Our first customer runs a chain of takeaway sushi shops. They own their machines, part-timers run and wash them, and the chain's own fitters repair them with ordinary hand tools. Shaping rice by hand is what holds up their lunch rush. I want a countertop machine that takes a batch of vinegared rice and turns out the oblong balls for nigiri, roughly 50 by 20 mm, ready for the fish. It should make at least 3,000 an hour, at any weight from 16 to 22 g, within a gram of the setting. It takes 5 kg of loose cooked rice at a fill, leaves the grains whole, and waits by itself when nobody is taking the balls away.

The place on the counter is 320 mm wide and 500 mm deep, cord included, under a shelf at 650 mm. Two people carry it in, so keep it under 25 kg. The shops have 100 V at 50 or 60 Hz, with two-blade sockets and a separate earth terminal, and we rate it at 110 W. Everything gets wet, and starch and vinegar creep in everywhere. Whatever the rice passes through has to come off without tools every night and go in the sink. Opening any cover or guard over moving parts must stop the machine.

We'll build 2,400 a year. We're a small maker of food machines and put together about ten a day at benches, so nothing should need fitting by eye that a jig could settle. We have no stamping presses, and I don't want to tool up for big sheet-metal dies.

## Design

At 3,000 balls an hour I have 1.2 s for each. I design for one a second, so that the target isn't the machine's limit. Loose cooked rice weighs about 0.55 kg per litre, so 5 kg needs 9 litres. That belongs on top: the rice can then fall through every stage, and the counter holds only the part that the cook reaches for.

**Metering a sticky strand**

The weight must change from 16 to 22 g without changing parts. Two drums with half-moulds would portion and shape in one step, but their cavities fix the volume, and 22 g needs 1.4 times the room of 16 g. A screw would meter steadily but kneads the grains. I choose rollers that push down a strand of constant section, and cut it to length.

The hopper holds about 7 litres and a feeder below it 2.4 more, 5.2 kg in all. Two pinned paddles in the feeder loosen the rice and sweep it forward. Three pairs of ribbed rollers narrow it through gaps of 35, 23 and 16 mm to an outlet of 45 x 21 mm. Half a turn of the 18 mm bottom rollers, 177 degrees, passes π·18·177/360 = 28 mm. At about 0.75 g/cm³ that is 20 g if the strand fills the outlet, so weight becomes a counted motor angle. For 22 g it is 195 degrees, or 0.33 s at the roller motor's 600 degrees a second. I feed during 146 degrees of the cycle, 0.41 s at full rate, while the cutters are mostly open; at both ends of it their tips still reach 2 to 3 mm into the strand. That leaves 0.08 s for ramps, which is tight; at 3,000 an hour it is 0.16 s.

Two acetal combs part the strand. Each moves 16 mm. Open, their tips stand 13.7 mm from the middle, clear of the strand's 10.5. Shut, they pass each other by 4.6 mm, with each comb's teeth over the other's gaps. They stay at least 1.5 mm apart in height, so they never rub.

**One turn, one ball**

The portion drops into a pocket of a turntable. A belt would need its stations in a row and a return run to wash. Four pockets on a table leave too few places to take from, and a four-slot Geneva drive peaks at 2.4 times its crank's speed, against 1.0 for six slots. With six pockets I get filling, pressing, one station for lifting, and three where finished balls stand raised. A sensor at the last one pauses the cycle.

The pockets are 52.6 x 22.6 mm and 25.5 mm deep. A 22 g portion stands about 31 mm high, 5.5 above the table, and has to leave under the combs and the roller cover, which stay at least 6 above it. The lifter's dish can hold its edges 1 mm up, more than the 0.5 to spare, so the lifters must get shorter. A lifter in each pocket rides on a fixed ramp under the table and falls back by its own weight, so the table lifts off with nothing to unhook.

Separate motors for combs, press and table could get out of step and drive the die into a moving table. One motor therefore turns them all through equal gears of 48 teeth. The press is lifted by a cam and driven down by a spring: a rigid drive would crush 22 g into the height that suits 16. The spring's rate is 81,500·1.4⁴/(8·11.6³·22) = 1.14 N/mm. It gives 63 N with the die up and 36 N at the bottom. The die stands 107 mm from the spring, on the other side of the post, so 50 N loads the post's two bushes, 84 mm apart, with 50·107/84 = 64 N each.

Lifting the press takes about 60 N · 16.7 mm/rad = 1.0 N m at the cam's steepest. I allow 30 N on each comb, or 2·30·8 mm = 0.5 N m. Starting the table, about 0.004 kg m² at 53 rad/s², takes 0.2 N m. Together that is 1.7 N m before friction, against 3 N m rated.

For the paddles I estimate 3 and 2 N m, which ask 3·18/48 + 2·18/32 = 2.25 N m of another 3 N m motor. The roller pairs, at an estimated 1, 0.7 and 0.5 N m, ask 1·20/56 + 0.7·20/32 + 0.5 = 1.3 N m of 1.8. These rice loads are still to be tested.

**Keeping starch out**

Everything that turns in rice plugs onto a shaft that stays in the machine. Rollers push onto tapered 6 mm squares, with a V-ring behind each. Paddle cores have tangs that drop into slotted joints. A normal stop parks both slots upright, so the whole feeder lifts out. O-rings seal the cores, and a moulded liner under the feeder sheds drips forward, over the face cover. The combs' slits are shut from behind by shutters on their sliders.

Lid, roller cover and front cover carry only magnets. Their reed switches sit in fixed parts, in series with the coil of the relay that feeds the motors. The lid's switch is in the top of a tube behind the hopper, so lifting either lid or hopper stops the drives. No cable crosses a moving joint, and harnesses pass the frame plates through grommets.

**Making ten a day**

Housings are moulded ABS with walls of 2.5 to 3 mm. Hopper, feeder and channel are PP; table, rollers and lifters are HDPE; combs, sliders and cams are acetal. Moulding pays at 2,400 a year and gives the rounded, drafted shapes that washing wants anyway. The die is the exception: 33.5 mm of solid HDPE is too thick to mould, and a hollow one would hold wash water, so it is milled from plate.

The frame is galvanised sheet of 2.5 to 4 mm, cut by laser, bent, and reamed in jigs where bearings sit. That needs no dies. The 13 roller gears and idlers come to 31,200 a year, enough for sintering. The eight other drive gears and pinions are hobbed from C45 and hardened. Motors, drivers, the 150 W supply, sensors and bearings are bought.

Shafts are built with their gears and bearings on the bench, then set between floor plate and deck, which two spigoted pillars line up. The column, with its roller gearbox and paddle drive, is built aside and screwed on from below. Covers follow, and the washable parts go on last, by hand.

**What holds and what doesn't**

- Output: the cycle is fast enough while it runs, 3,600 an hour at the motor's rated 60 rpm. Over a whole hour it is to be tested: the open lid stops the drives, and a fill lasts 5,200/22 = 236 balls of the heaviest kind, so 3,000 an hour leaves 236·(1.2 - 1) = 47 s for each fill.
- Weights from 16 to 22 g: set by the feed angle, but not shown even at 3,000 an hour. If the 16 mm gap governs the flow and not the 21 mm outlet, 22 g takes 195·21/16 = 256 degrees, or 0.43 s of the 0.49, and the roller motor must be geared faster. At the 3,600 that make up for the fills, 22 g is to be tested, with its 0.08 s for ramps at best. Accuracy within a gram, and whole grains: to be tested with rice.
- Ball size: at most the pocket's 52.6 x 22.6 mm; whether 16 g, cut 45 mm long, spreads to about 50 is to be tested. Fill: 5.2 kg, only 4% over on a guessed density, so a fill has to be weighed. Waiting: met, by the sensor.
- Space: met, 277 mm wide, 568 high, and 382 deep, or about 425 with the cord tied behind. With the hopper off, the feeder lifts out under the shelf. But the shelf leaves only 95 mm over the open hopper, so filling would be easiest with the machine drawn forward. That would bring 25 kg to the counter's edge every 4 or 5 minutes, so it must stay put and be filled with a shallow scoop; how long 5 kg takes that way is to be tested.
- Mass: about 20 kg, met by estimate.
- Power: the 100 V plug and earth lead fit, and 24 V DC motors don't mind 50 or 60 Hz. The 110 W is to be tested. All three motors at rated torque take 3·1.6 A·24 V = 115 W, though they seldom should. The rollers turn for only 146 of each 360 degrees, so even then the mean is (2 + 146/360)·1.6·24 = 92 W. The supply's losses and a few watts for the cycle motor's brake come on top, so the mean has to be measured with stiff rice. If it passes 110 W the paddles must run slower, and the test must show that such rice still feeds. At their peaks the cycle and roller motors want 2.8 A each, and the paddle motor is held to 1.6 A: 7.2 A from a 6.5 A supply. So the controller never starts the first two together, and the most is 2.8 + 2·1.6 = 6.0 A.
- Washing without tools: met for all that the rice passes through. The ramp and the well under the table are wiped in place. How long the seals keep starch out, and the frame's zinc stands vinegar, is to be tested. Splashes: not shown. The side covers' rear slots, 4.8 mm high, open onto the electrics, and the rear cover's, 3 mm wide, onto the motors. Both need hoods, then a spray test.
- Stopping when opened: met for lid, roller cover and front cover, **missed** for the press guard and for the base's front, which hides the lifters and their ramp. Neither has a switch: the guard is held by a thumb screw, with only the spring to limit the force behind the die, and the base's front lifts off its pegs. Before release each needs a magnet, and a reed switch in series with the other three. Dry places for these reeds, near enough to their magnets, and the way of their leads to the main board have still to be worked out. The spring still pushes when the motors are dead, with up to 1.0 N m at the cam, and that can drive a 50:1 gearbox backward. So the cycle motor also needs a brake that grips when the relay cuts its power, and it has to be tested that the die doesn't drop then. Its room has to be worked out too, as the cables over this motor are only 11 mm away. The model that follows has neither the two switches nor the brake. The paddle gears have no hatch, since one that snaps in would bare them while they turn. They are reached by taking off the right cover, which carries the roller cover's reed switch away from its magnet and so stops the drives. The rear cover does the same with the lid's. **Missed** too for the two grease plugs under the floor plate, below the Geneva wheel and the timing gears: once the machine is tipped they can be prised out while it runs, and their 20 mm holes let a finger in. Before release these holes must shrink to 6 mm, enough for a grease nozzle but not for a finger; the model still has the wide ones.
- Repairs with hand tools: met for the motors, but unevenly. The paddle motor is reached with covers off. The roller motor's screws are inside its gearbox, and the cycle motor's are under the deck. The piece sensor is glued into its post, and that into the base shell, so it needs a screwed holder.
- Building: no stamping presses or big sheet-metal dies, met. Nothing fitted by eye: met with a gauge for the die, but not yet for the gears, which must mesh on the right teeth, or the gaps of the home sensor, 1.5 mm, and the front cover's reed switch, 4 mm. These need a pin jig and feelers. The die has to be centred in a pocket before its two screws are tightened, and their holes would let it sit (4.6 - 3.5)/2 = 0.55 mm off. The die is 50.6 x 20.6 mm, which leaves 1 mm all round. The gauge, not drawn yet, is a milled acetal collar with 0.8 mm walls and a rim that rests on the table, so the die is at most 0.2 mm off. With the press stopped low, the collar goes into the pocket and the die into the collar. The chain's fitters get one too.

One more trade-off: the paddles have no slip clutch. In a jam the motor's 5 N m peak would put 5·48/18 = 13 N m on the upper tang, enough to twist it. So the paddle driver's current limit is set to 1.6 A, the rated 3 N m, which leaves 3·48/18 = 8 N m. That is about 115 N/mm² in shear, close to where soft 303 gives way, and the motor's rotor adds to it when stopped short. So the cores need a stronger stainless steel, and a jam still has to be tried.

design.py (build123d, millimetres) builds the pieces and their assembly, and ends with product, the parts list, where each made piece names the folder of its shop programs. Its other words: bodies: what moves as one, the first standing still; joins: how the copies of a body hold; joints: a tree, each at 0 in the pose drawn; loops: pins that close a linkage; couples: gears, screws, belts and cables; followers: pushed along until they touch; springs: their two ends; cables: drawn only; order: each copy with the way it comes from, and how far; show: about six seconds of the product at work; along: threaded on before the wire is fixed; pushed: stays until it is moved on; carries: the load of its use; yearly: how many are made in a year; spec: the ratings, loads, sizes and flows of such a product; drives: what moves each axis; tools: tool points with their payload. Part 1 of 5:

FILE: design.py
"""Countertop nigiri rice ball former. The rear face is x = 0 and the table end -x; +y is the cook's left."""

import math
from functools import cache

from build123d import *


# Mouldings
WALL = 3  # ABS housings
THIN = 2.5  # PP and acetal pieces
DRAFT = 1
FINE_DRAFT = 0.55  # polished faces and deep cores
SHUT_DRAFT = 3  # edges of notches, where cavity and core shut on each other
EDGE = 3.5
ROOT, THIN_ROOT, RIB_ROOT = WALL / 2, THIN / 2, 1  # inside corners between walls, and at the roots of ribs and bosses

# Base
FOOT_H = 10
BASE_HALF, BASE_FRONT, BASE_REAR, BASE_TOP = 129, -381, 1, 101
BASE_BOW, BASE_CORNER = 17, 28
LIP_TOP, LIP_ROOT = 18, 1.4
SEAM_LOW, SEAM_HIGH = -244.5, -239  # the leaning seam between shell and base front
NICK_L, NICK_H, NICK_DEEP = 9, 23, 2.5  # finger nick behind the seam
WELL_R, WELL_FLOOR = 111.5, 63
PEDESTAL_X, PEDESTAL_Y, PEDESTAL_TOP = (-214, -141.5), (74, 123.5), 112
SILL_TOP = 118.3
WEBS = (107, 114)  # gussets in front of each pedestal
OPENING = [(-134, 118), (-36, 118), (-36, 103), (-6, 103)]  # left half of the hole under the column
SHELL_CUPS = [(-19, 113), (-19, -113)]
FRONT_HOOK, HOOK_H = (-300, 120.5), 3  # the base front drops behind two pegs
INLET_Y, INLET_TOP = (24, 113), 48
POST_AT, POST_D, POST_TOP, POST_FLANGE, POST_WALL = (-174, -103.5), 29, 156, 39, 2.2
POST_TURN, POST_FLUTES = 147, 15  # the way that sensor and slot look, and the turn of the flutes from there
POST_SLOT = (7, 14, 41)  # width, lower and upper end above the pedestal
EYE_SIZE, EYE_AT, EYE_Z = (10.5, 8, 28), (4.1, 2), 129.5  # the piece sensor looks at the flank of a raised piece

# Column and head
HALF, CHEEK = 128, 81  # outer and inner edge of a side cover
COLUMN_X, HEAD_X, HEAD_LOW, HEAD_TOP = -140, -263.5, 264, 420
TOP_WALL = 3.4  # a side cover's top squeezes the gasket by a third
CHEEK_TURN = 10  # the cheeks' fronts follow the bow of the front cover
BULGE_X, BULGE_Z, BULGE_H, BULGE_SLOPE = (-176, -38), (282, 370), 5, 15
BULGE_AT = (-126.5, 322)
COVER_POSTS, COVER_PEG, PEG_PLAY, PEG_SLOT = [(-228, 398), (-100, 158)], 6.8, 0.2, 9.5  # the lower peg enters a slot that points at the upper one
REAR_LUGS, FRONT_LUG, LUG_Y, LUG_TIP, LUG_W = (172, 365), 282, 66, 58, 16  # heights of the side covers' screws
PANEL_Y, PANEL_Z, PANEL_W, PANEL_H, PANEL_T, PANEL_SUNK = 103.5, 350, 42, 106, 2.5, 5
PANEL_BOSSES, PANEL_GAP = (27, 89), 4.5  # pitch of the board's screws, and its distance
PANEL_BOARD = (36, 96)
KEYS = {"left": [(12, 35, 9, 9), (-12, 20, 9, 9), (0, 20, 9, 9), (12, 3, 9, 9), (-4, -14.5, 9, 9), (12, -14.5, 9, 9), (0, -37, 27, 13)], "right": [(0, 4, 19, 28)]}
LAMPS = {"left": [*[(-12.5, 10 - 3.8 * k, 2) for k in range(5)], (4, -14.5, 2), (-12.5, -14.5, 2), (-4, -26, 2)], "right": [(0, 34, 5)]}
DISPLAY_AT, DISPLAY_W, DISPLAY_H = (-5.5, 34), 23, 10
LENS_L = 5  # light pipes close the lamps' holes
FRONT_HALF, FRONT_X, FRONT_BOW_R, FRONT_Z, FRONT_BACK = 80, -273, 540, (260, 424), -216
NAMEPLATE_W, NAMEPLATE_H, NAMEPLATE_Z, NAMEPLATE_T, NAMEPLATE_SUNK = 107, 26, 344, 0.8, 1
CATCH_Y, MAGNET_Z, PEG_Z, TRIGGER_Y = 66, 368, 300, -50
REAR_SCREWS = [(y, z) for y in (-66, 66) for z in (135, 390)]
VENT_Z, VENT_SLOTS, VENT_PITCH, SIDE_VENTS = (175, 355), 13, 8, range(220, 280, 10)
GUARD_X, GUARD_Y, GUARD_Z, GUARD_LEG = (-248, -141), (39.5, 124.5), (123, 219), 10
STRAP_X, STRAP_Y, STRAP_Z, STRAP_SCREW = (-200, -112), 130.5, (142, 209), (-124, 176)

# Hopper and lid: rows of z, front x, rear x, half width, corner radius
HOPPER = [(406, -204, -19.6, 76.2, 8), (419, -204.3, -19.3, 76.5, 8), (488, -271, -18.2, 128, 13), (494, -277, -18.1, 130.5, 13),
          (515, -298.5, -17.4, 131.9, 14), (521, -302, -17.2, 132.3, 14), (540, -303.5, -16.4, 134, 14)]
BEAD, BEAD_H, RIM_TOP, LID_TOP = 4.5, 3, 555, 568
LUG_X, LUG_H, LUG_SCOOP = (-73, -41), 8, 12
GRIP_X, GRIP_H, GRIP_SCOOP = (-202, -120), 7, 18
HOPPER_BOSS = (-163, 81.5, 417, 433)  # x, y, lower and upper end
CURTAIN, CURTAIN_DEEP = (6, 8), 4  # the lid's drip curtain: its faces from the hopper's outside, and its reach below the rim
CATCH_AT, CATCH_T = 95, 2.4  # two catches on the hopper's front hold the lid down until its rear is raised over the lugs
CATCH_X, CATCH_Z, LID_TILT, LID_SLIDE = (-299, -294.7, -289), (559.7, 564), 2.2, 3.6  # a catch's tip, throat and back, its nose's heights, and the moves that free the lid
RING_MAGNET, MAGNET_LIP, LID_MAGNET_X = (10, 4, 5), 0.8, -24.5  # outside, bore and height; moulded into lid and roller cover behind a lip
MAST_AT, MAST_D, MAST_BORE, MAST_Z, LID_SWITCH = (-7.2, 20), 8, 5, (333, 567), (5, 17)  # a tube behind the hopper holds the lid's reed switch beside its magnet

# Supply hopper and paddles
SUPPLY = [(260.5, -209.3, -159.8, 62.5, 6), (264, -209.4, -159.7, 63, 6), (285, -211.3, -129.9, 69.8, 6), (386, -212.3, -17.5, 70.8, 6), (403.5, -212.5, -17.3, 71, 6)]
MOUTH_X, MOUTH_HALF, MOUTH_Z = (-213, -14), 79.3, (401, 415.5)
TRAY_X, TRAY_HALF, TRAY_TOP, TRAY_RIM = (-214.6, -12.9), 89, 419.5, 1.6
WIRE_D, WIRE_X, WIRE_Y, WIRE_Z, WIRE_BEND = 3, (-185, -15.5), 73.2, 399.3, 6
UPPER, LOWER = (-120, 348), (-171, 303)  # paddle axes, x and z
PADDLE_R, PADDLE_HUB, PADDLE_HALF, PIN_PITCH, PIN_ROWS = 33, 16, 61.7, 13.5, 9
PIN_ROOT, PIN_TIP = (11, 2.8), (3.8, 1.9)  # half axes of an arm
LAP_HALF, LAP_Y = 12.5, (65.15, 68.35)  # the retainer's tongues lap the paddles' slots from inside
LINER_X, LINER_TOP, LINER_GAP, LINER_T, LINER_LIP = (-153, -13.3), 412.5, 2.2, 2.7, 5  # the drip liner's gap, floor and lips are measured upright
LINER_TABS, LINER_TAB = (-112, -32), (12, 3)
BUSH_Y, BUSH_FLANGE, BUSH_BORE, SEAL_SEAT, SEAL_CORD = (61.9, 67.2, 70.7), 23, 10.2, (12.5, 2), 1.5  # inner face, wall and outer face
TANG, TANG_L, TANG_D = 6, 5, 9  # across the flats, length, and the diameter that the O-ring passes freely
CORE = [(10, 148)]  # turned pieces are lists of diameter and length
CORE_END = 72
SEAL_LEAD, SEAT_LEAD = 20, 0.8  # ISO 3601-2: the angle of the O-rings' lead-ins, and their length in the bush

# Forming channel
ROLLERS = {"top": (40, 228, 45, 14, 3.5), "middle": (24.5, 182, 26, 8, 4.5), "bottom": (17, 146, 18, 8, 2)}  # y, z, diameter, ribs, rib height
ROLLER_X = (-206.5, -162.5)
ROLLER_CAP = (34, 13, 2)  # outside, bore and thickness; it shuts the cells of a top roller
GATE_WELL, GATE_WELL_AT, GATE_D = (5, 0.6), (11.75, 0), 1.8  # width and depth of the dimple that sinks the cap's gate, its place, and the gate
FACE_X, CHANNEL_FLOOR, CHANNEL_FRONT, CHANNEL_RIM, COVER_X = -149, -162, -207, -196, -213
OUTLET_HALF, CHANNEL_WALL_HALF = 10.5, 64
ARCH_Y, ARCH_TOP = (33, 50, 58), 126.5  # the lower edge rises to each side; on the left the cut portion leaves under it
CHANNEL_HALF, CHANNEL_Z, CHANNEL_STEP = 78, (123, 259.5), (63, 139)
COVER_CORNER = 16
NOSE_Z, NOSE_HALF, NOSE_LEAN = 141, (22, 34), 23
DIMPLE_D, DIMPLE_OUT, DIMPLE_DEEP = 26, 12, 10  # scoops round the wing nuts, open toward the flanks
MAGNET_LUG = (-208, -97, 251)
LUG_LAND_X = -205  # inside the lug the flank ends here, on a blunt land
FACE_SCREWS, FACE_APRON = [(y, z) for y in (-66, 66) for z in (146, 254)], 75.2
COMB_Z, COMB_THROW, COMB_REACH, COMB_BACK = 126, 8, 30.3, 26.3  # the reach of the tips and of the blade behind them
COMB_TONGUE, COMB_SEAT, SHUTTER = (17, 5), -133.8, (55, 9.4)
COMB_NECK, COMB_SPINE = (-163, -154), {"left": (0.5, 4.5), "right": (-2.5, 2.5)}  # ahead of its neck, the left spine lies above the cut
RUNNER_Y, RUNNER_T, RUNNER_PLAY, RUNNER_LEAD = (-14, 3), 2, 0.25, 0.6  # each spine ends in a runner, which a slot of the channel wall guides
COMB_ROD_X, SLIDER_W, CRANK_PIN = (-129, -95), 30, 5
COMB_TEETH, COMB_PITCH, COMB_TOOTH, COMB_T, COMB_SHEAR, COMB_LAND = 7, 7, 4.7, 2.5, 0.5, 0.6

# Turntable and press
TABLE_X, TABLE_R, TABLE_TOP, TABLE_T, TABLE_SKIRT = -263, 110, 117, 3.5, 18
POCKETS, POCKET_R, POCKET_L, POCKET_W, POCKET_CORNER, POCKET_LEAD = 6, 79, 52.6, 22.6, 8, 1
TABLE_TURN = -15
CENTRE_R, KNOB_TOP, FINGER_R, FINGER_DEEP = 48, -0.3, 23, 11  # the knob that clamps the table
CUP_R, KNOB_SKIRT, KNOB_INSERT, KNOB_SEAT = 27, 17.4, (6, 8), 86
LIFTER_EAR, LIFTER_FLAT, LIFTER_DISH = 5, 23.2, 55  # height of its ends, half length of its floor, and radius across
SLEEVE_DEEP, LIFT, LIFTER_H, LIFTER_SKIRT, NOSE_R = 44, 25.5, 26, 15, 6
TABLE_DRIVER, TABLE_BORE, TABLE_FLAT, DRIVER_SCREW_AT = [(54, 4), (20, 8)], 10, 4.2, 8
TABLE_PIN, TABLE_PIN_R = (5, 12), 22.2
RAMP_TURN, RAMP_SCREW_R, RAMP_WALL, RAMP_T = 235, 70, 3.8, 2
RAMP_RISE, RAMP_FALL, TRACK_BLEND = (85, 165), (305, 343), 0.25  # table angles; a track gains and loses its slope over this share of a flank
PRESS_AT, PRESS_STROKE, PRESS_ROD_AT = (-162, 100), 24, (-122, 102)
COLLAR_TOP, COLLAR_SEAT, SLEEVE_D, SLEEVE_H, ARM_T, ARM_DROP = 142, 11, 30, 38, 3, 18
POST_HEAD, HEAD_PIN, HEAD_PIN_R = [(30, 8)], (4, 10), 11
DIE_H, DIE_IN, DIE_SCREWS, DIE_PILOT, DIE_DOME = 33.5, 8.5, 28, (2.8, 12), (130, 2.2)  # the dome's radius and rise
CAM_R, CAM_WALL, CAM_ANGLES, FOLLOWER_D, FOLLOWER_T, FOLLOWER_SHANK = 30, 4.4, (55, 165), 12, 12, 5
PRESS_POST, POST_WAY, FOLLOWER_LOW = [(9.95, 125.5), (7.98, 13.3)], 60, 61
ARM_HALF, ARM_BEND_X = 10, -184
SPRING_WIRE, SPRING_D, SPRING_FREE, SPRING_COILS, PRESS_ROD_L = 1.4, 13, 103, 22, 90

# Frame
PLATE_T, DECK_T, GEAR_PLATE_T = 2.5, 3, 4
STANDOFF_L, GEAR_ROOM = 40, 20
FLOOR_TOP = FOOT_H + PLATE_T
DECK_LOW = FLOOR_TOP + STANDOFF_L
DECK_TOP = DECK_LOW + DECK_T
PLATE_Y, PLATE_TOP, PLATE_FRONT, PLATE_REAR, PLATE_TOE = 80, 413, -247.5, -3, (-105, -42)
ROOF_X, ROOF_Y, GASKET_T, GASKET_W = (-226, -4), 100, 5, 8  # the side plates' top folds roof the electrics
BULKHEAD_X, BULKHEAD_Z = -137, (133, 272)
FEET = [(x, y) for x in (-270, -26) for y in (-105, 105)]
STANDOFFS = [(x, side * y) for x, y in ((-326, 60), (-192, 106), (-55, 110)) for side in (-1, 1)]
PILLARS, PILLAR = [STANDOFFS[0], STANDOFFS[-1]], [(5.98, 2), (10, STANDOFF_L), (5.98, 2)]  # two of them have spigots, which line up deck and floor plate
PILLAR_THREAD, PILLAR_DRILLED = 11, 14
GREASE_PORTS, GREASE_PORT_D = [(-263, -55), (-112, 0)], 20  # under the Geneva wheel and the timing gears
SHIELD_AT, SHIELD_END, SHIELD_TOP, SHIELD_T, SHIELD_FOOT, SHIELD_SCREWS = (-71, 28), (-7, 98), 50, 1.5, 14, [(-24, 37), (-62, 88)]
TOE_SCREWS = [(x, side * 94) for side in (-1, 1) for x in (-96, -51)]
BULKHEAD_SCREWS = [(-121, 150), (-121, 257)]
GROMMETS, MOTOR_GROMMET, DECK_GROMMET = [(-76, 160), (-48, 160)], (-56, 272), (-29, 91.5)
FLOOR_VENTS = [(-70 - 12 * k, -100) for k in range(4, 9)]
CLEAR = {2.2: 2.4, 2.9: 3.2, 3: 3.4, 3.5: 3.9, 4: 4.5}  # clearance holes
HEADS = {2.2: (4.2, 1.8), 2.9: (5.5, 2.4), 3: (5.6, 2.4), 3.5: (6.6, 2.9), 4: (8, 3.1)}  # pan heads, ISO 7045 and 7049
CLINCH = {3: (4.2, 6.3, 1.5), 4: (5.4, 7.9, 2)}  # self-clinching nuts: hole, body and height

# Gearing and shafts
MOTOR_SQUARE, MOTOR_L, MOTOR_OFFSET, MOTOR_PITCH, MOTOR_SHAFT_L = 60, 88, 10, 49.5, 22
BEARINGS = {"F686": (6, 13), "F688": (8, 16), "F6801": (12, 21)}  # bore and outside; flanged, sealed
BEARING_W, BEARING_LIP, FLOAT, K5, M6 = 5, 1.1, 0.2, 0.007, 0.012  # fits: journals are ground to k5; outer rings slide in H7 seats, with end float; dowels are m6
FINE, COARSE = 1, 1.5  # modules
ROLLER_TEETH = {"top": 56, "middle": 32, "bottom": 20}
PINION_TEETH, PADDLE_PINION_TEETH, IDLER_TEETH, TIMING_TEETH, LOWER_TEETH = 20, 18, 24, 48, 32
GEAR_W, GEAR_L, SET_SCREW_AT, IDLER_HUB, BACKLASH = 10, 17.6, 13.9, 12, 0.1
ROLLER_GEAR_W, ROLLER_GEAR_HUB, ROLLER_GEAR_L, IDLER_L, PIN_GRIP = 8, 13, 15, 17.2, 0.02  # dowel holes are reamed PIN_GRIP under size
SHAFT_D, FLAT, DRIVE_FLAT, BIG_FLAT = 8, 3, 3.2, 5  # flats from the axis: under set screws, in moulded bores, on 12 mm shafts
KEYED_D, KEY, KEY_SEAT, KEYWAY = 12, (4, 16), 3.5, 7.8  # DIN 6885: width and length, and the floors in shaft and hub from the axis
CAM_KEY, CAM_KEY_AT = (4, 32), 19  # the middle of the key, above the cam's foot
CAM_ROOM = 0.6  # between the cam's hub and the comb crank; the press spring keeps the cam down on its bearing
COMB_SHAFT_AT, MOTOR_BEARING = (-112, 36), 20  # the cycle motor lies this many degrees left of the right comb shaft
PADDLE_MOTOR_AT, ROLLER_MOTOR_Y = (-50, 304), 10
SPACER_STUDS = [(-141, 290), (-80, 380)]
GENEVA_C, GENEVA_PIN, GENEVA_LOCK, GENEVA_T, GENEVA_BORE, GENEVA_BOLTS = 84, 8, 30, 6, 16, 27
CRANK_T, CRANK_LOCK_H, CRANK_PIN_WAY, GENEVA_PLAY, HUB_SCREW_AT = 5, 8, -30, 0.25, 20.5
WHEEL_PIN, WHEEL_PIN_HOLE = (4, 12), 4.1  # the dowel that clocks the Geneva wheel on its hub, and so the pockets under the die
CRANK_SPOT, CRANK_SPOT_Y, CRANK_SPOT_R = 10, 2.5, 9  # the flat on which the crank's set screw hole starts: from the axis, its end, and the radius of its run-out
COMB_LEAD = 52  # the combs are shut this many degrees before the middle of the table's step
ROLLER_SHAFT, ROLLER_SQUARE = [(7.9, 38.5), (7.97, 27.1), (8 + K5, 5), (10, 2.4), (8, 15.2), (6 + K5, 5)], 6
ROLLER_SHAFT_X, JOINT_Y = -203.5, -71
JOINT = [(20, 7.2), (14, 0.4), (12 + K5, 5), (11.98, 17.6), (8 + K5, 5)]
JOINT_SLOT, JOINT_LAND, JOINT_FLARE = (TANG + 0.4, TANG_L + 0.5), 4.2, 35  # beyond its lands the slot flares, and turns a tang into line
STUD = [(5.95, 2), (11, 2.5), (7.92, 17.5), (5.95, 2)]
COVER_STUD = [(4, 8), (3, 2), (10, 62.8), (3, 2), (4, 8)]
COMB_SHAFT = [(6 + K5, 5), (7.98, 35.6), (14, 2), (12 + K5, 5), (11.98, 51.2), (7.98, 11)]
CRANK_SHAFT = [(6 + K5, 5), (8, 37.6), (6 + K5, 5)]
TABLE_SHAFT = [(8 + K5, 5), (11.98, 35.6), (14, 2), (12 + K5, 5), (11.98, 16.8), (9.98, 12), (4.6, 2), (6, 7)]
COMB_ROD = [(4.4, 2.6), (6, 159.6), (4.4, 2.6)]
COMB_CRANK = [(26, 12)]
GENEVA_HUB = [(15.95, 5.5), (36, 8), (20, 14)]
SHAFT_FOOT = FLOOR_TOP + BEARING_LIP - BEARING_W
TABLE_SEAT = SHAFT_FOOT + sum(length for _, length in TABLE_SHAFT[:5])

# Electrics
SUPPLY_AT, SUPPLY_SIZE, SUPPLY_HOLES = (-137, 348), (159, 97, 30), (117, 77)
DRIVERS = {"paddles": ((-94, 213), 90), "rollers": ((-37, 213), 90), "cycle": ((-73, 114), 0)}  # place and turn
DRIVER_SIZE, FILTER_AT, FILTER_SIZE, FILTER_TERMINAL, EAR = (72, 55, 27), (-24, 305), (56, 28, 22), (6, 8), 8
FILTER_CORE, FILTER_Y = (24, 8), 95  # the insulator that carries the filter's terminals through its case
BOARD_AT, BOARD_SIZE, BOARD_HOLES, BOARD_GAP, BOARD_T = (-63, 219), (104, 88), (96, 80), 9.5, 1.6
SOCKETS = {"paddles": (-34, -22), "cycle": (-11.5, -22), "rollers": (9, -22), "supply": (33, -24), "left panel": (-33, -7), "home": (-41, 7), "piece": (-41, 17), "park": (-41, 27),
           "right panel": (-31, 35), "rice": (-17, 35), "roller cover": (-6, 35), "front cover": (4, 35), "lid": (14, 35)}
PANEL_SOCKET = (0, -26)
INLET_X, GLAND_AT, FUSE_AT, SWITCH_AT, EARTH_SCREWS = -1, (40, 33), (66, 33), (95, 33), [(-50, 54), (-50, 78)]
SWITCH_CUT, SWITCH_TABS, SWITCH_DEEP = (22, 19.2), (11, 7), 20
HOME_R, SENSOR_L = 24, 30
HOME_HOLE, PARK_HOLE = 8, 14  # the marks in the timing gears and the upper gear, each wide enough for its sensor to let go
PARK_SENSOR, PARK_TAIL, PARK_SCREW_R = (8, 23, 7.4), 3.5, 39  # reads the upper gear's hole when both drive slots stand upright
RICE_SENSOR_AT, RICE_SENSOR_NOSE, RICE_SENSOR_L = (-194, 275.5), 69, 40  # a beam crosses the supply hopper from wall to wall; noses are measured from the middle
REEDS = {"roller cover": ((-206, 270), 97), "front cover": ((-233, MAGNET_Z), 57)}  # the first lies over its magnet, along the way that the cover leaves; the second stands in the frame plate
COVER_SWITCH, CRADLE_RIBS, CRADLE_T, CRADLE_TOP = LID_SWITCH, (2, 10), 1.8, 274  # the roller cover's reed is a barrel, glued in ribs on the right cover's floor; they are measured from its front end

# Mains cord, tied in a hank behind the machine
CORD_D, PLUG_AT, PLUG_TURN = 6.5, (31, -103, 109), 49
HANK = [(40, 40, 33), (40, 5, 3.4), (8, -45, 3.4), (8, -80, 3.4), (5, -80, 137), (13, -110, 137), (21, -118, 3.4), (21, -88, 3.4), (13, -88, 114), (20, -60, 114), (39, -68, 3.4), (39, -103, 3.4), (31, -103, 52)]


# ---------------------------------------------------------------- geometry
def tan(angle):
    return math.tan(math.radians(angle))


def polar(radius, angle, centre=(0, 0)):
    return centre[0] + radius * math.cos(math.radians(angle)), centre[1] + radius * math.sin(math.radians(angle))


def heading(a, b):
    return math.degrees(math.atan2(b[1] - a[1], b[0] - a[0]))


def apex(a, from_a, b, from_b, side):
    """The point at these distances from a and b, left (1) or right (-1) of the line from a to b."""
    d = math.dist(a, b)
    return polar(from_a, heading(a, b) + side * math.degrees(math.acos((from_a**2 + d**2 - from_b**2) / (2 * from_a * d))), a)


def meshed(turn, teeth, centre, other_teeth, other_centre, near=0):
    """The turn of a wheel that meshes with one that stands at turn."""
    way, pitch = heading(centre, other_centre), 360 / other_teeth
    first = way + 180 + pitch / 2 + (way - turn) * teeth / other_teeth
    return first + pitch * round((near - first) / pitch)


def ease(angle, start, end):
    """How far a track has risen, from 0 to 1: its slope grows, holds, and falls again."""
    u, blend = min(max((angle - start) / (end - start), 0), 1), TRACK_BLEND
    near = min(u, 1 - u)
    risen = (near**2 / (2 * blend) if near < blend else near - blend / 2) / (1 - blend)
    return risen if u < 0.5 else 1 - risen


def span(steps, count=None):
    return sum(length for _, length in steps[:count])


def grid(pitch, centre=(0, 0)):
    return [(centre[0] + u * pitch[0] / 2, centre[1] + v * pitch[1] / 2) for u in (-1, 1) for v in (-1, 1)]


def mirrored(half):
    """A closed outline from its half at +y."""
    return half + [(u, -v, *r) for u, v, *r in half[::-1]]


def flanked(half):
    """A closed outline from its half at +u."""
    return half + [(-u, v, *r) for u, v, *r in half[::-1]]


# Places that follow from the sizes
TABLE_AT = (TABLE_X, 0)
LEFT_COMB, RIGHT_COMB = COMB_SHAFT_AT, (COMB_SHAFT_AT[0], -COMB_SHAFT_AT[1])
CYCLE_MOTOR = polar(COARSE * TIMING_TEETH, MOTOR_BEARING, RIGHT_COMB)
CYCLE_MOTOR_BODY = (CYCLE_MOTOR[0], CYCLE_MOTOR[1] - MOTOR_OFFSET)
CRANK_AT = apex(TABLE_AT, GENEVA_C, LEFT_COMB, COARSE * TIMING_TEETH, 1)
CRANK_R, GENEVA_R = GENEVA_C * math.sin(math.pi / POCKETS), GENEVA_C * math.cos(math.pi / POCKETS)
DIE_AT = polar(POCKET_R, 360 / POCKETS, TABLE_AT)
PRESS_WAY = heading(LEFT_COMB, PRESS_AT)
HOME_AT = polar(HOME_R, -90, RIGHT_COMB)
RAMP_SCREWS = [polar(RAMP_SCREW_R, RAMP_TURN + turn, TABLE_AT) for turn in (-60, 60, 180)]
AXES = {(row, side): (side * y, z) for row, (y, z, *_) in ROLLERS.items() for side in (1, -1)}
REACH = {row: FINE * (teeth + IDLER_TEETH) / 2 for row, teeth in ROLLER_TEETH.items()}
UPPER_IDLERS = {side: apex(AXES["middle", side], REACH["middle"], AXES["top", side], REACH["top"], -side) for side in (1, -1)}
LOWER_IDLERS = {side: apex(AXES["bottom", side], REACH["bottom"], AXES["middle", side], REACH["middle"], -side) for side in (1, -1)}
ROLLER_MOTOR = (ROLLER_MOTOR_Y, ROLLERS["top"][1] + math.sqrt((FINE * (PINION_TEETH + ROLLER_TEETH["top"]) / 2) ** 2 - (ROLLERS["top"][0] - ROLLER_MOTOR_Y) ** 2))
ROLLER_MOTOR_BODY = (ROLLER_MOTOR[0], ROLLER_MOTOR[1] - MOTOR_OFFSET)
CROSS_IDLER = apex(AXES["top", -1], REACH["top"], ROLLER_MOTOR, FINE * (PINION_TEETH + IDLER_TEETH) / 2, 1)
ROLLER_STUDS = [*UPPER_IDLERS.values(), *LOWER_IDLERS.values(), CROSS_IDLER]
GEAR_PLATE_X = BULKHEAD_X + DECK_T + GEAR_ROOM
PADDLE_MOTOR_BODY = (PADDLE_MOTOR_AT[0] + MOTOR_OFFSET, PADDLE_MOTOR_AT[1])
FIRST_IDLER = apex(PADDLE_MOTOR_AT, COARSE * (PADDLE_PINION_TEETH + IDLER_TEETH) / 2, UPPER, COARSE * (TIMING_TEETH + IDLER_TEETH) / 2, 1)
SECOND_IDLER = apex(LOWER, COARSE * (LOWER_TEETH + IDLER_TEETH) / 2, UPPER, COARSE * (TIMING_TEETH + IDLER_TEETH) / 2, 1)
PADDLE_STUDS = [FIRST_IDLER, SECOND_IDLER, *SPACER_STUDS]
PLATE_OUT = PLATE_Y + PLATE_T
SIDES = {"left": 1, "right": -1}
GEAR_LOW = DECK_LOW - BEARING_LIP - FLOAT - 2 - GEAR_L
HUB_LOW = GEAR_LOW + GEAR_L - span(GENEVA_HUB)
WHEEL_LOW = HUB_LOW + span(GENEVA_HUB, 1) - GENEVA_T
CAM_LOW, CAP_LOW = SHAFT_FOOT + span(COMB_SHAFT, 4), SHAFT_FOOT + span(COMB_SHAFT, 5)
FOLLOWER_Z, FOLLOWER_REACH = FOLLOWER_LOW + FOLLOWER_D / 2 + PRESS_STROKE, math.dist(PRESS_AT, LEFT_COMB) - CAM_R - 4.5
DIE_TOP = TABLE_TOP - DIE_IN + PRESS_STROKE + DIE_H
ARM_LOW = DIE_TOP + ARM_DROP
HEAD_SEAT = ARM_LOW - span(POST_HEAD)
POST_FOOT = HEAD_SEAT - THIN - span(PRESS_POST, 1)
HEAD_PIN_AT = polar(HEAD_PIN_R, 180 - POST_WAY)
TABLE_PINS = [(0, side * TABLE_PIN_R) for side in (1, -1)]
DIE_SCREW_AT = [polar(side * DIE_SCREWS / 2, 360 / POCKETS, DIE_AT) for side in (1, -1)]
SPRING_SEAT = FOLLOWER_Z + FOLLOWER_T / 2 + 1
SPRING_L = DECK_TOP + PRESS_ROD_L - SPRING_SEAT
GENEVA_WAY = heading(TABLE_AT, CRANK_AT)
HUB_BOLTS = [polar(GENEVA_BOLTS / 2, turn) for turn in (60, 180, 300)]
WHEEL_PIN_AT = (GENEVA_BOLTS / 2, 0)
PADDLE_PLATE_Y = -PLATE_OUT - GEAR_ROOM
DRIVER_SCREWS = [polar(side * (DRIVER_SIZE[0] - EAR) / 2, turn, at) for at, turn in DRIVERS.values() for side in (1, -1)]
FILTER_SCREWS = [polar((FILTER_SIZE[0] - EAR) / 2, turn, FILTER_AT) for turn in (90, 270)]
FILTER_FOOT, FILTER_TERMINALS = FILTER_AT[1] + EAR - FILTER_SIZE[0] / 2, [(FILTER_AT[0] + side * 8, FILTER_Y) for side in (-1, 1)]
SENSOR_HOLES = [RICE_SENSOR_AT, REEDS["front cover"][0]]
COVER_SWITCH_AT = (REEDS["roller cover"][0][0] - COVER_SWITCH[1] / 2, -REEDS["roller cover"][1], REEDS["roller cover"][0][1])  # its front end, where the lead leaves
PARK_SCREW = polar(PARK_SCREW_R, 90, UPPER)
REAR_LUG_SCREWS = [(side * LUG_Y, z) for side in (-1, 1) for z in REAR_LUGS]
LID_PIVOT, LID_MAGNET_AT = (HOPPER[-1][1] - 0.7, 0, RIM_TOP), (LID_MAGNET_X, MAST_AT[1], LID_TOP - MAGNET_LIP - RING_MAGNET[2])
LID_SWITCH_AT, CAM_KEY_MIDDLE = (*MAST_AT, MAST_Z[1] - LID_SWITCH[1]), span(COMB_SHAFT, 4) + CAM_KEY_AT
SHUTTER_X, KEY_MIDDLE = FACE_X + THIN + 0.3, span(JOINT, 3) + JOINT[3][1] / 2
RAMP_LOW, EYE_TOP = TABLE_TOP - LIFT - LIFTER_H, POST_TOP - POST_WALL

STEP_PAST = TABLE_TURN + 180 / POCKETS
CRANK_PAST = math.degrees(math.asin(GENEVA_C / CRANK_R * math.sin(math.radians(STEP_PAST)))) - STEP_PAST
TURN = {"crank": GENEVA_WAY + 180 - CRANK_PAST - CRANK_PIN_WAY, "table": TABLE_TURN, "upper paddle": 90, "roller motor": 90}
CENTRES = {"crank": CRANK_AT, "table": TABLE_AT, "left crank": LEFT_COMB, "right crank": RIGHT_COMB, "cycle motor": CYCLE_MOTOR, "roller motor": ROLLER_MOTOR, "cross idler": CROSS_IDLER,
           "paddle motor": PADDLE_MOTOR_AT, "first idler": FIRST_IDLER, "upper paddle": UPPER, "second idler": SECOND_IDLER, "lower paddle": LOWER}
TEETH = {"roller motor": PINION_TEETH, "paddle motor": PADDLE_PINION_TEETH, "upper paddle": TIMING_TEETH, "lower paddle": LOWER_TEETH}
TEETH |= dict.fromkeys(("crank", "left crank", "right crank", "cycle motor"), TIMING_TEETH) | dict.fromkeys(("cross idler", "first idler", "second idler"), IDLER_TEETH)
MESHES = [("crank", "left crank", 90 + COMB_LEAD + CRANK_PAST), ("left crank", "right crank", 270 - COMB_LEAD - CRANK_PAST), ("right crank", "cycle motor", 90),
          ("upper paddle", "second idler", 0), ("second idler", "lower paddle", 90), ("upper paddle", "first idler", 0), ("first idler", "paddle motor", 90), ("roller motor", "cross idler", 0)]
for name, side in SIDES.items():
    chain = [f"{name} {wheel}" for wheel in ("top roller", "upper idler", "middle roller", "lower idler", "bottom roller")]
    CENTRES |= zip(chain, (AXES["top", side], UPPER_IDLERS[side], AXES["middle", side], LOWER_IDLERS[side], AXES["bottom", side]))
    TEETH |= zip(chain, (ROLLER_TEETH["top"], IDLER_TEETH, ROLLER_TEETH["middle"], IDLER_TEETH, ROLLER_TEETH["bottom"]))
    MESHES += [(a, b, 90) for a, b in zip(["roller motor" if side > 0 else "cross idler", *chain], chain)]
for known, other, near in MESHES:
    TURN[other] = meshed(TURN[known], TEETH[known], CENTRES[known], TEETH[other], CENTRES[other], near)
CAM_WAY = PRESS_WAY - TURN["left crank"] + CRANK_PAST  # the press is up while the table steps
COMB_PIN_AT = {name: polar(-COMB_THROW, TURN[f"{name} crank"], CENTRES[f"{name} crank"]) for name in SIDES}


# ---------------------------------------------------------------- sketches and features
def level(z):
    return Plane.XY.offset(z)


def across(x):
    """Sketches in y and z; extrudes toward the rear."""
    return Plane.YZ.offset(x)


def along(y):
    """Sketches in x and z; extrudes toward -y."""
    return Plane.XZ.offset(-y)


def outline(plane, corners):
    """A face through corners (u, v), or (u, v, radius) where they are rounded."""
    with BuildSketch(plane) as face:
        Polygon(*[c[:2] for c in corners], align=None)
        for radius in {c[2] for c in corners if len(c) > 2}:
            fillet([v for v in face.vertices() if any(c[2:] == (radius,) and math.dist(c[:2], (v.X, v.Y)) < 1e-4 for c in corners)], radius)
    return face.sketch


def oblong(plane, u0, u1, v0, v1, radius=0):
    return outline(plane, [(u, v, radius) if radius else (u, v) for u, v in ((u0, v0), (u1, v0), (u1, v1), (u0, v1))])


def discs(plane, d, *centres):
    with BuildSketch(plane) as face:
        with Locations(*(centres or [(0, 0)])):
            Circle(d / 2)
    return face.sketch


def slot(plane, length, width, centre=(0, 0), turn=0):
    with BuildSketch(plane) as face:
        with Locations(centre):
            if length == width:
                Circle(width / 2)
            else:
                SlotOverall(max(length, width), min(length, width), rotation=turn + 90 * (width > length))
    return face.sketch


def dee(plane, d, flat):
    """A round with one flat at +u."""
    with BuildSketch(plane) as face:
        Circle(d / 2)
        with Locations((flat + d / 2, 0)):
            Rectangle(d, d, mode=Mode.SUBTRACT)
    return face.sketch


def drafted(sketch, amount, angle=DRAFT, edge=0, mode=Mode.ADD):
    """Extrudes with walls that lean in by angle, and rounds the far edges."""
    solids = []
    for face in sketch.faces():
        way = face.normal_at() * math.copysign(1, amount)
        with BuildPart() as prism:
            extrude(face, amount=abs(amount), dir=way)
            ends = prism.faces().sort_by(Axis(face.center(), way))
            draft(ends[1:-1], Plane(face.center(), z_dir=way), angle)
            if edge:
                fillet(prism.faces().sort_by(Axis(face.center(), way))[-1].edges(), edge)
        solids.append(prism.part)
    add(solids, mode=mode)


def lying(edges, plane):
    """Those of the edges that lie in the plane."""
    return edges.filter_by(lambda e: all(abs((e @ t - plane.origin).dot(plane.z_dir)) < 0.01 for t in (0, 0.5, 1)))


def cut(sketch, amount):
    extrude(sketch, amount=amount, mode=Mode.SUBTRACT)


def spun(corners, mode=Mode.ADD):
    """Revolves corners (radius, z) about z."""
    revolve(outline(Plane.XZ, corners), Axis.Z, mode=mode)


def contour(steps, lead=0.4):
    """The outline (radius, z) of a stepped round, with a lead-in at each end."""
    corners = [(d / 2, z) for k, (d, _) in enumerate(steps) for z in (span(steps, k), span(steps, k + 1))]
    (r0, _), (r1, top) = corners[0], corners[-1]
    return [(r0 - lead, 0), (r0, lead), *corners[1:-1], (r1, top - lead), (r1 - lead, top)]


def turned(steps):
    spun([(0, 0), *contour(steps), (0, span(steps))])


def flat_on(distance, z0, z1):
    """Mills a flat on a round that lies along z: at +x, or at -x for a negative distance."""
    cut(oblong(level(z0), *sorted((distance, math.copysign(20, distance))), -20, 20), z1 - z0)


def tub(rows, inset=0):
    """A hopper's solid. Set in by a wall, its creases lie a little higher and it runs past both ends."""
    rise = [-0.01 * inset] + [0.4 * inset] * (len(rows) - 2) + [0.01 * inset]
    with BuildPart() as body:
        loft([oblong(level(z + up), x0 + inset, x1 - inset, inset - half, half - inset, r - inset) for (z, x0, x1, half, r), up in zip(rows, rise)], ruled=True)
    return body.part


def track(radius, wall, base, low, stroke, rise, fall, follower):
    """A cam ring on z = base. Its top is the envelope of a round follower on a radial axis, which rises and falls between these angles."""
    reach = math.floor(math.degrees(math.asin(follower / (radius + wall))))

    def lift(angle):
        return stroke * (ease(angle, *rise) - ease(angle, *fall))

    def top(r, angle):
        offsets = [k / 10 for k in range(-10 * reach, 10 * reach + 1)]
        return low + follower + min(lift(angle + turn) - math.sqrt(follower**2 - polar(r, turn)[1] ** 2) for turn in offsets)

    def section(angle):
        corners = []
        for side in (1, -1):
            z = top(radius + side * wall / 2, angle)
            corners += [(radius + side * wall / 2, base), (radius + side * (wall / 2 - (z - base) * tan(FINE_DRAFT + 0.1)), z)][::side]
        return outline(Plane.XZ.rotated((0, 0, angle)), corners)

    with BuildPart() as ring:
        for start, end in (rise, fall):
            count = round((end - start) / 4)
            loft([section(start + (end - start) * k / count) for k in range(count + 1)])
        revolve(section(rise[1]), Axis.Z, fall[0] - rise[1])
        revolve(section(fall[1]), Axis.Z, 360 + rise[0] - fall[1])
    return ring.part


# ---------------------------------------------------------------- base
def base_plan(inset):
    half, side = BASE_HALF - inset, BASE_FRONT + BASE_BOW + inset
    with BuildSketch(level(FOOT_H)) as plan:
        with BuildLine():
            Polyline((side, half), (BASE_REAR - inset, half), (BASE_REAR - inset, -half), (side, -half))
            ThreePointArc((side, -half), (BASE_FRONT + inset, 0), (side, half))
        make_face()
        fillet(plan.vertices().group_by(Axis.X)[-1], max(7 - inset, 2.5))
        fillet(plan.vertices().group_by(Axis.X)[0], BASE_CORNER - inset)
    return plan.sketch


def front_zone(back=0, down=0):
    """All that lies above the lip and in front of the seam."""
    lean = (SEAM_HIGH - SEAM_LOW) / (BASE_TOP - LIP_TOP)
    with BuildPart() as zone:
        corners = [(-450, LIP_TOP - down), (SEAM_LOW + back, LIP_TOP - down, 4 + down), (SEAM_HIGH + back + 60 * lean, BASE_TOP + 60), (-450, BASE_TOP + 60)]
        extrude(outline(along(0), corners), amount=200, both=True)
    return zone.part


def base_block(inset):
    with BuildPart() as block:
        drafted(base_plan(inset), BASE_TOP - inset - FOOT_H, edge=max(EDGE - inset, ROOT))
    return block.part


def base_body(inset=0):
    (x0, x1), (y0, y1) = PEDESTAL_X, PEDESTAL_Y
    with BuildPart() as body:
        add(base_block(inset))
        add(front_zone(inset, inset), mode=Mode.SUBTRACT)
        if inset:
            fillet(lying(body.edges(), level(LIP_TOP - inset)).sort_by(Axis.X)[0], LIP_ROOT)
        drafted(base_plan(inset + WALL + 0.6), WELL_FLOOR - inset - FOOT_H, edge=ROOT)  # housing under the base front
        for side in (1, -1):
            corners = [(x0 + inset, y0 + inset), (x1 - inset, y0 + inset), (x1 - inset, y1 - inset, 20 - inset), (x0 + inset, y1 - inset, 8 - inset)]
            drafted(outline(level(BASE_TOP - 4), [(x, side * y, *r) for x, y, *r in corners]), PEDESTAL_TOP - inset - BASE_TOP + 4, 2, edge=0 if inset else 1.5)
            nick = oblong(level(BASE_TOP - NICK_H - inset), SEAM_HIGH - 8, SEAM_HIGH + NICK_L - 1 + inset, *sorted((side * (HALF - NICK_DEEP - inset), side * 140)), 2)
            drafted(nick, NICK_H + 5, -DRAFT, mode=Mode.SUBTRACT)
        drafted(discs(level(WELL_FLOOR - inset), 2 * (WELL_R + inset) - 1, TABLE_AT), 70, -0.7, mode=Mode.SUBTRACT)
        well = body.edges().filter_by(lambda e: abs(math.dist(tuple(e @ 0.5)[:2], TABLE_AT) - WELL_R - inset) < 0.7)
        if inset:  # the shell's inside corners
            fillet([*lying(well, level(BASE_TOP - inset)), *lying(body.edges(), level(PEDESTAL_TOP - inset))], ROOT)
        else:  # under the table and behind the base front
            fillet([*lying(well, level(WELL_FLOOR)), lying(body.edges(), level(LIP_TOP)).sort_by(Axis.X)[1]], ROOT)
    return body.part


def inlet_notch():
    with BuildPart() as notch:
        high = INLET_TOP + 1.5 - FOOT_H
        mouth = 0.8 + high * tan(SHUT_DRAFT)
        drafted(oblong(level(FOOT_H - 1), -8, 8, INLET_Y[0] - mouth, INLET_Y[1] + mouth), high, SHUT_DRAFT)
    return notch.part


def make_base_shell():
    with BuildPart() as shell:
        add(base_body())
        add(base_body(WALL), mode=Mode.SUBTRACT)
        drafted(outline(level(BASE_TOP + 1), mirrored([(*p, 2) for p in OPENING])), -5, mode=Mode.SUBTRACT)
        drafted(oblong(level(BASE_TOP), COLUMN_X, COLUMN_X + WALL, 1.5 - CHEEK, CHEEK - 1.5), SILL_TOP - BASE_TOP)  # sill under the combs
        fillet(lying(shell.edges(Select.LAST), level(BASE_TOP)).filter_by(Axis.Y), THIN_ROOT)
        for y in (side * y for y in WEBS for side in (1, -1)):
            web = [(PEDESTAL_X[0] - 11, BASE_TOP - 1), (PEDESTAL_X[0] + 2, BASE_TOP - 1), (PEDESTAL_X[0] + 2, PEDESTAL_TOP - 2), (PEDESTAL_X[0] - 1, PEDESTAL_TOP - 2)]
            with BuildPart() as gusset:
                extrude(outline(along(y), web), amount=1.3, both=True)
                draft(gusset.faces().filter_by(Axis.Y), level(BASE_TOP - 1), DRAFT)
        drafted(discs(level(WELL_FLOOR), 20, TABLE_AT), 9)  # collar round the table shaft
        drafted(discs(level(WELL_FLOOR + 10), 14.5, TABLE_AT), -14, mode=Mode.SUBTRACT)
        drafted(discs(level(PEDESTAL_TOP), 18, PRESS_AT), COLLAR_TOP - PEDESTAL_TOP)  # collar round the press post
        drafted(discs(level(COLLAR_TOP - COLLAR_SEAT), 12.1, PRESS_AT), -24, -DRAFT, mode=Mode.SUBTRACT)
        cut(discs(level(COLLAR_TOP), 12.1, PRESS_AT), -COLLAR_SEAT)
        drafted(discs(level(WELL_FLOOR), 5, *mirrored([(FRONT_HOOK[0] - 3.8, FRONT_HOOK[1])])), HOOK_H, edge=0.6)  # pegs for the base front
        drafted(discs(level(WELL_FLOOR - WALL), 10, *RAMP_SCREWS), DECK_TOP - WELL_FLOOR + WALL)  # feet on the deck
        drafted(discs(level(WELL_FLOOR + 1), 4.8, *RAMP_SCREWS), -10, mode=Mode.SUBTRACT)
        drafted(discs(level(BASE_TOP - WALL), 16, *SHELL_CUPS), DECK_TOP - BASE_TOP + WALL)
        drafted(discs(level(BASE_TOP), 11, *SHELL_CUPS), DECK_TOP + WALL - BASE_TOP, mode=Mode.SUBTRACT)
        rings = shell.edges().filter_by(GeomType.CIRCLE).filter_by(lambda e: e.is_closed)
        roots = ((WELL_FLOOR, 20), (PEDESTAL_TOP, 18), (WELL_FLOOR - WALL, 10), (BASE_TOP - WALL, 16))  # heights and diameters of collars, feet and cups
        fillet([e for z, d in roots for e in lying(rings, level(z)) if abs(2 * e.radius - d) < 0.1], RIB_ROOT)
        cut(discs(level(DECK_TOP), 4.5, *SHELL_CUPS), WALL)
        cut(discs(level(PEDESTAL_TOP), POST_D, POST_AT), -WALL)
        add(inlet_notch(), mode=Mode.SUBTRACT)
    return shell.part


def make_base_front():
    with BuildPart() as front:
        add(base_block(0))
        add(base_block(WALL), mode=Mode.SUBTRACT)
        add(front_zone(-0.6), mode=Mode.INTERSECT)
        chamfer(lying(front.edges(), level(LIP_TOP)).sort_by(Axis.X)[1], ROOT / 2)  # clears the root of the shell's lip
        cut(slot(level(BASE_TOP), 2 * WELL_R + 100, 2 * WELL_R, (TABLE_X + 50, 0)), -WALL - 1)
        x, y = FRONT_HOOK
        for side in (1, -1):  # ribs that drop behind the shell's pegs
            drafted(oblong(level(BASE_TOP - WALL), x - 1.3, x + 1.3, *sorted((side * (y - 6), side * (y + 6)))), WELL_FLOOR + 0.3 - BASE_TOP + WALL, FINE_DRAFT)
        fillet(front.edges().filter_by(lambda e: abs(e.center().X - x) < 2 and abs(e.center().Y) > y + 2 and e.length > 20), RIB_ROOT)
    return front.part


def post_section(z, inset):
    """A round with four flutes; the lobe nearest to +x holds the sensor."""
    with BuildSketch(level(z).rotated((0, 0, POST_FLUTES))) as section:
        Rectangle(POST_D + 1, 14 - 2 * inset)
        if not inset:
            Rectangle(9, POST_D + 1)
        Circle(POST_D / 2 - inset, mode=Mode.INTERSECT)
        Circle(POST_D / 2 - 3 - inset)
    return section.sketch


def post_room(inset):
    with BuildPart() as room:
        drafted(post_section(-WALL, inset), POST_TOP - PEDESTAL_TOP + WALL - inset, FINE_DRAFT)
    return room.part


def post_window():
    """In line with the sensor's lens."""
    width, low, high = POST_SLOT
    with BuildPart() as window:
        extrude(oblong(across(10), EYE_AT[1] - width / 2, EYE_AT[1] + width / 2, low, high, 1), amount=40)
    return window.part


def make_sensor_post():
    with BuildPart() as post:
        drafted(discs(level(0), POST_FLANGE), WALL, 3, edge=1.5)
        drafted(post_section(WALL, 0), POST_TOP - PEDESTAL_TOP - WALL, FINE_DRAFT, edge=0.8)
        extrude(discs(level(0), POST_D - 0.2), amount=-WALL)  # spigot
        add([post_room(POST_WALL), post_window()], mode=Mode.SUBTRACT)
    return post.part

# ---------------------------------------------------------------- column and head
def panel_plane(side):
    """The floor of a cheek's recess, at the middle of its panel; z points at the cook."""
    x = HEAD_X + (PANEL_Y - CHEEK) * tan(CHEEK_TURN) + PANEL_SUNK
    nx, ny = polar(1, 180 - side * CHEEK_TURN)
    return Plane((x, side * PANEL_Y, PANEL_Z), x_dir=(-ny, nx, 0), z_dir=(nx, ny, 0))


def bulge_plane(inset=0):
    """The face of the right cover's bulge, near its middle."""
    rise = BULGE_H / (BULGE_X[1] - BULGE_X[0])
    return Plane((BULGE_AT[0], inset - HALF - rise * (BULGE_AT[0] - BULGE_X[0]), BULGE_AT[1]), x_dir=(1, -rise, 0), z_dir=(-rise, -1, 0))


def side_body(inset=0):
    """The right side cover's solid; the left one is its mirror image."""
    low, front, rear, top, under = BASE_TOP + inset, HEAD_X + inset, -inset, HEAD_TOP - inset * TOP_WALL / WALL, HEAD_LOW + inset
    corners = [(rear, low), (rear, top), (front, top), (front, under + 12), (front + 7, under), (COLUMN_X + inset, under), (COLUMN_X + inset, low)]
    (x0, x1), (z0, z1) = BULGE_X, BULGE_Z
    with BuildPart() as body:
        extrude(outline(along(-CHEEK), corners), amount=HALF - CHEEK - inset)
        walls = body.faces().filter_by(lambda f: abs(f.normal_at().Y) < 0.5)
        draft(walls.filter_by(lambda f: f.center().X < front + 7), along(-CHEEK), CHEEK_TURN)
        draft(body.faces().filter_by(lambda f: abs(f.normal_at().Y) < 0.01), along(-CHEEK), FINE_DRAFT)
        fillet(body.edges().filter_by(lambda e: e.center().Y < -CHEEK - 1 and (inset or e.center().Z > low + 2)), EDGE - 0.8 * inset)
        with BuildPart():  # the bulge over the paddles' gears
            loft([oblong(along(inset - HALF + 0.5), x0 - 30, x1 + BULGE_SLOPE + 1.5, under + EDGE + 1, z1 + BULGE_SLOPE + 1.5, 6),
                  oblong(along(inset - HALF - BULGE_H - 0.5), x0 - 25, x1 - 1.5, z0 + 1.5, z1 - 1.5, 6)])
            split(bisect_by=bulge_plane(inset), keep=Keep.BOTTOM)
        high, open_by = PANEL_H / 2 + 0.4 + inset, 60 * tan(FINE_DRAFT)
        cut(outline(panel_plane(-1).offset(-inset), [(-25, -high), (35, -high - open_by), (35, high + open_by), (-25, high)]), 15)
    return body.part


def side_notches():
    """The window behind the panel, the gap for the supply hopper's tray, the cables' way through the foot, and vents in the rear rim."""
    with BuildPart() as notches:
        high, near, far = PANEL_BOARD[1] / 2 + 0.6, -26, 19.5
        mouth = high + (far - near) * tan(SHUT_DRAFT)
        extrude(outline(panel_plane(-1).offset(0.5), [(near, -mouth), (far, -high), (far, high), (near, mouth)]), amount=-WALL - 1)
        drafted(oblong(along(1 - CHEEK), TRAY_X[0] - 0.9, TRAY_X[1] + 0.9, HEAD_TOP - 5, HEAD_TOP + 2), TRAY_HALF + 1.5 - CHEEK, SHUT_DRAFT)
        drafted(oblong(along(1 - CHEEK), COLUMN_X + WALL + 1, -WALL - 1, BASE_TOP - 4, BASE_TOP + WALL + 4), HALF - WALL - 1 - CHEEK, SHUT_DRAFT)
        for z in SIDE_VENTS:
            drafted(oblong(along(1 - CHEEK), -WALL - 3, 3, z - 2.4, z + 2.4), 24, SHUT_DRAFT)
    return notches.part


@cache
def lug_holes():
    with BuildPart() as pins:
        extrude(discs(across(-WALL), CLEAR[4], *[(-LUG_Y, z) for z in REAR_LUGS]), amount=40)
        extrude(discs(across(PLATE_FRONT), CLEAR[4], (-LUG_Y, FRONT_LUG)), amount=-50)
    return pins.part


@cache
def side_shell():
    with BuildPart() as shell:
        add(side_body())
        add(side_body(WALL), mode=Mode.SUBTRACT)
        add(side_notches(), mode=Mode.SUBTRACT)
        drafted(discs(along(1 - HALF), 10, *COVER_POSTS), PLATE_OUT + 1 - HALF, FINE_DRAFT)  # their pegs place the cover on the frame
        drafted(discs(along(-PLATE_OUT), COVER_PEG, *COVER_POSTS), -PLATE_T, edge=0.4)
        drafted(discs(along(-PLATE_Y), 5, *COVER_POSTS), HALF - WALL - PLATE_Y, FINE_DRAFT, mode=Mode.SUBTRACT)
        for x, z in [(-WALL, z) for z in REAR_LUGS] + [(PLATE_FRONT - WALL, FRONT_LUG)]:  # screwed to the frame's flanges
            drafted(oblong(along(-CHEEK), x, x + WALL, z - LUG_W / 2, z + LUG_W / 2), LUG_TIP - CHEEK, FINE_DRAFT)
        drafted(oblong(along(1 - HALF), PLATE_FRONT - WALL - 0.45, PLATE_FRONT + 0.45, HEAD_LOW + 2, FRONT_LUG + LUG_W / 2 + 0.45), CHEEK + 1 - HALF, FINE_DRAFT)  # web behind the front lug
        add(lug_holes(), mode=Mode.SUBTRACT)
    return shell.part


def make_right_cover():
    (x, y, z), (d, length) = COVER_SWITCH_AT, COVER_SWITCH
    with BuildPart() as cover:
        add(side_shell())
        for rib in (x + back for back in CRADLE_RIBS):  # two ribs cradle the roller cover's switch
            drafted(oblong(along(WALL - HALF - 0.5), rib - CRADLE_T / 2, rib + CRADLE_T / 2, HEAD_LOW + 2, CRADLE_TOP), WALL - HALF - y + 0.5, FINE_DRAFT)
        cut(discs(across(x), d + 0.1, (y, z)), length)
        stop = x + length - 0.2  # a low one stops its end
        drafted(oblong(along(WALL - HALF - 0.5), stop, stop + CRADLE_T, HEAD_LOW + 2, z), WALL - HALF - y - d / 2, FINE_DRAFT)
    return cover.part


def make_left_cover():
    with BuildPart() as cover:
        add(side_shell().mirror(Plane.XZ))
        drafted(discs(along(HALF), 14, STRAP_SCREW), HALF - STRAP_Y, 3)  # seat of the guard's strap
        drafted(discs(along(HALF - WALL), 10, STRAP_SCREW), 4, 3)
        cut(discs(along(STRAP_Y), 5, STRAP_SCREW), 7.5)
    return cover.part


def mast_socket():
    with BuildPart() as socket:
        extrude(discs(level(MAST_Z[0]), MAST_D + 0.1, MAST_AT), amount=HEAD_TOP + 30 - MAST_Z[0])
        extrude(discs(level(MAST_Z[0]), MAST_BORE, MAST_AT), amount=-WALL - 1)
    return socket.part


def make_rear_cover():
    half, y, foot, eye = CHEEK - 0.5, MAST_AT[1], MAST_Z[0], HEAD_TOP - 2 * WALL - 0.5
    with BuildPart() as cover:
        rim = [(-WALL, BASE_TOP), (0, BASE_TOP), (0, HEAD_TOP, EDGE), (MOUTH_X[1] + 1.5, HEAD_TOP + 0.15), (MOUTH_X[1] + 1.5, HEAD_TOP - WALL + 0.3), (-WALL, HEAD_TOP - WALL, ROOT)]
        extrude(outline(along(0), rim), amount=half, both=True)
        cut(discs(across(0), 4.5, *REAR_SCREWS), -WALL)
        for side, z in ((side, z) for side in (1, -1) for z in REAR_LUGS):
            cut(oblong(across(0), *sorted((side * (LUG_TIP - 0.5), side * CHEEK)), z - LUG_W / 2 - 0.5, z + LUG_W / 2 + 0.5), -WALL)
        for z0, z1 in ((foot - WALL, foot + WALL), (eye, HEAD_TOP - 1)):  # the mast's seat and eye
            drafted(oblong(across(-WALL), y - 7, y + 7, z0, z1), MOUTH_X[1] + 1.5 + WALL, FINE_DRAFT)
        for rib in ((y - 7, y - 5, foot, eye + 1), (y + 5, y + 7, foot, eye + 1), (-55, 55, foot - WALL, foot - 1)):
            drafted(oblong(across(-WALL), *rib), -6.5, FINE_DRAFT)
        cut(oblong(across(-WALL), y - 5, y + 5, foot + WALL, eye), 1)
        add(mast_socket(), mode=Mode.SUBTRACT)
        vents = [(VENT_PITCH * (k - VENT_SLOTS // 2), z) for k in range(VENT_SLOTS) for z in VENT_Z]
        with BuildSketch(across(0)):
            with Locations([(u, z) for u, z in vents if z < foot or abs(u - y) > VENT_PITCH]):
                SlotOverall(40, 3, rotation=90)
        extrude(amount=-WALL, mode=Mode.SUBTRACT)
    return cover.part


def mast_contour():
    return contour([(MAST_D, MAST_Z[1] - MAST_Z[0])], 0.8)


def make_mast():
    """Carries the lid switch in its top and the lead in its bore, and steadies the hopper.."""
    length, (d, deep) = MAST_Z[1] - MAST_Z[0], LID_SWITCH
    with BuildPart() as mast:
        spun([(MAST_BORE / 2, 0), *mast_contour(), (MAST_BORE / 2, length)])
        cut(discs(level(length), d + 0.1), -deep)
    return mast.part


def bowed(corners):
    """A solid that follows the bow of the front cover; corners are depth behind its face, and z."""
    with BuildPart() as solid:
        axis = Axis((FRONT_X + FRONT_BOW_R, 0, 0), (0, 0, 1))
        revolve(outline(along(0), [(FRONT_X + depth, z, *r) for depth, z, *r in corners]).rotate(axis, -15), axis, 30)
    return solid.part


def front_body(inset=0):
    z0, z1 = FRONT_Z[0] + inset, FRONT_Z[1] - inset
    with BuildPart() as body:
        drafted(oblong(across(FRONT_BACK), inset - FRONT_HALF, FRONT_HALF - inset, z0, z1), -60, FINE_DRAFT)
        add(bowed([(inset + 10, z0 - 2), (80, z0 - 2), (80, z1 + 2), (inset, z1 + 2), (inset, z0 + 15, 14 - inset)]), mode=Mode.INTERSECT)
        fillet(body.edges().filter_by(lambda e: e.center().X < FRONT_BACK - 1 and (abs(e.center().Y) > 70 or e.center().Z > z1 - 2)), 4.5 - inset)
        if inset:  # the inside corner of the lower edge
            fillet(body.edges().filter_by(lambda e: e.center().Z < z0 + 1).sort_by(Axis.X)[0], ROOT)
    return body.part


def front_relief():
    """What the front cover leaves free for the frame's flanges, the side covers' lugs and the roller cover's nose."""
    lug, top = FRONT_LUG + LUG_W / 2 + 1, 416.3
    with BuildPart() as relief:
        corners = [(-256, 240), (-200, 240), (-200, top + (-199 - PLATE_FRONT) * tan(SHUT_DRAFT)), (PLATE_FRONT - 1, top), (PLATE_FRONT - 1, lug + 3), (PLATE_FRONT - 4, lug), (PLATE_FRONT - 4, 272), (-256, 267)]
        extrude(outline(along(0), corners), amount=100, both=True)
    return relief.part
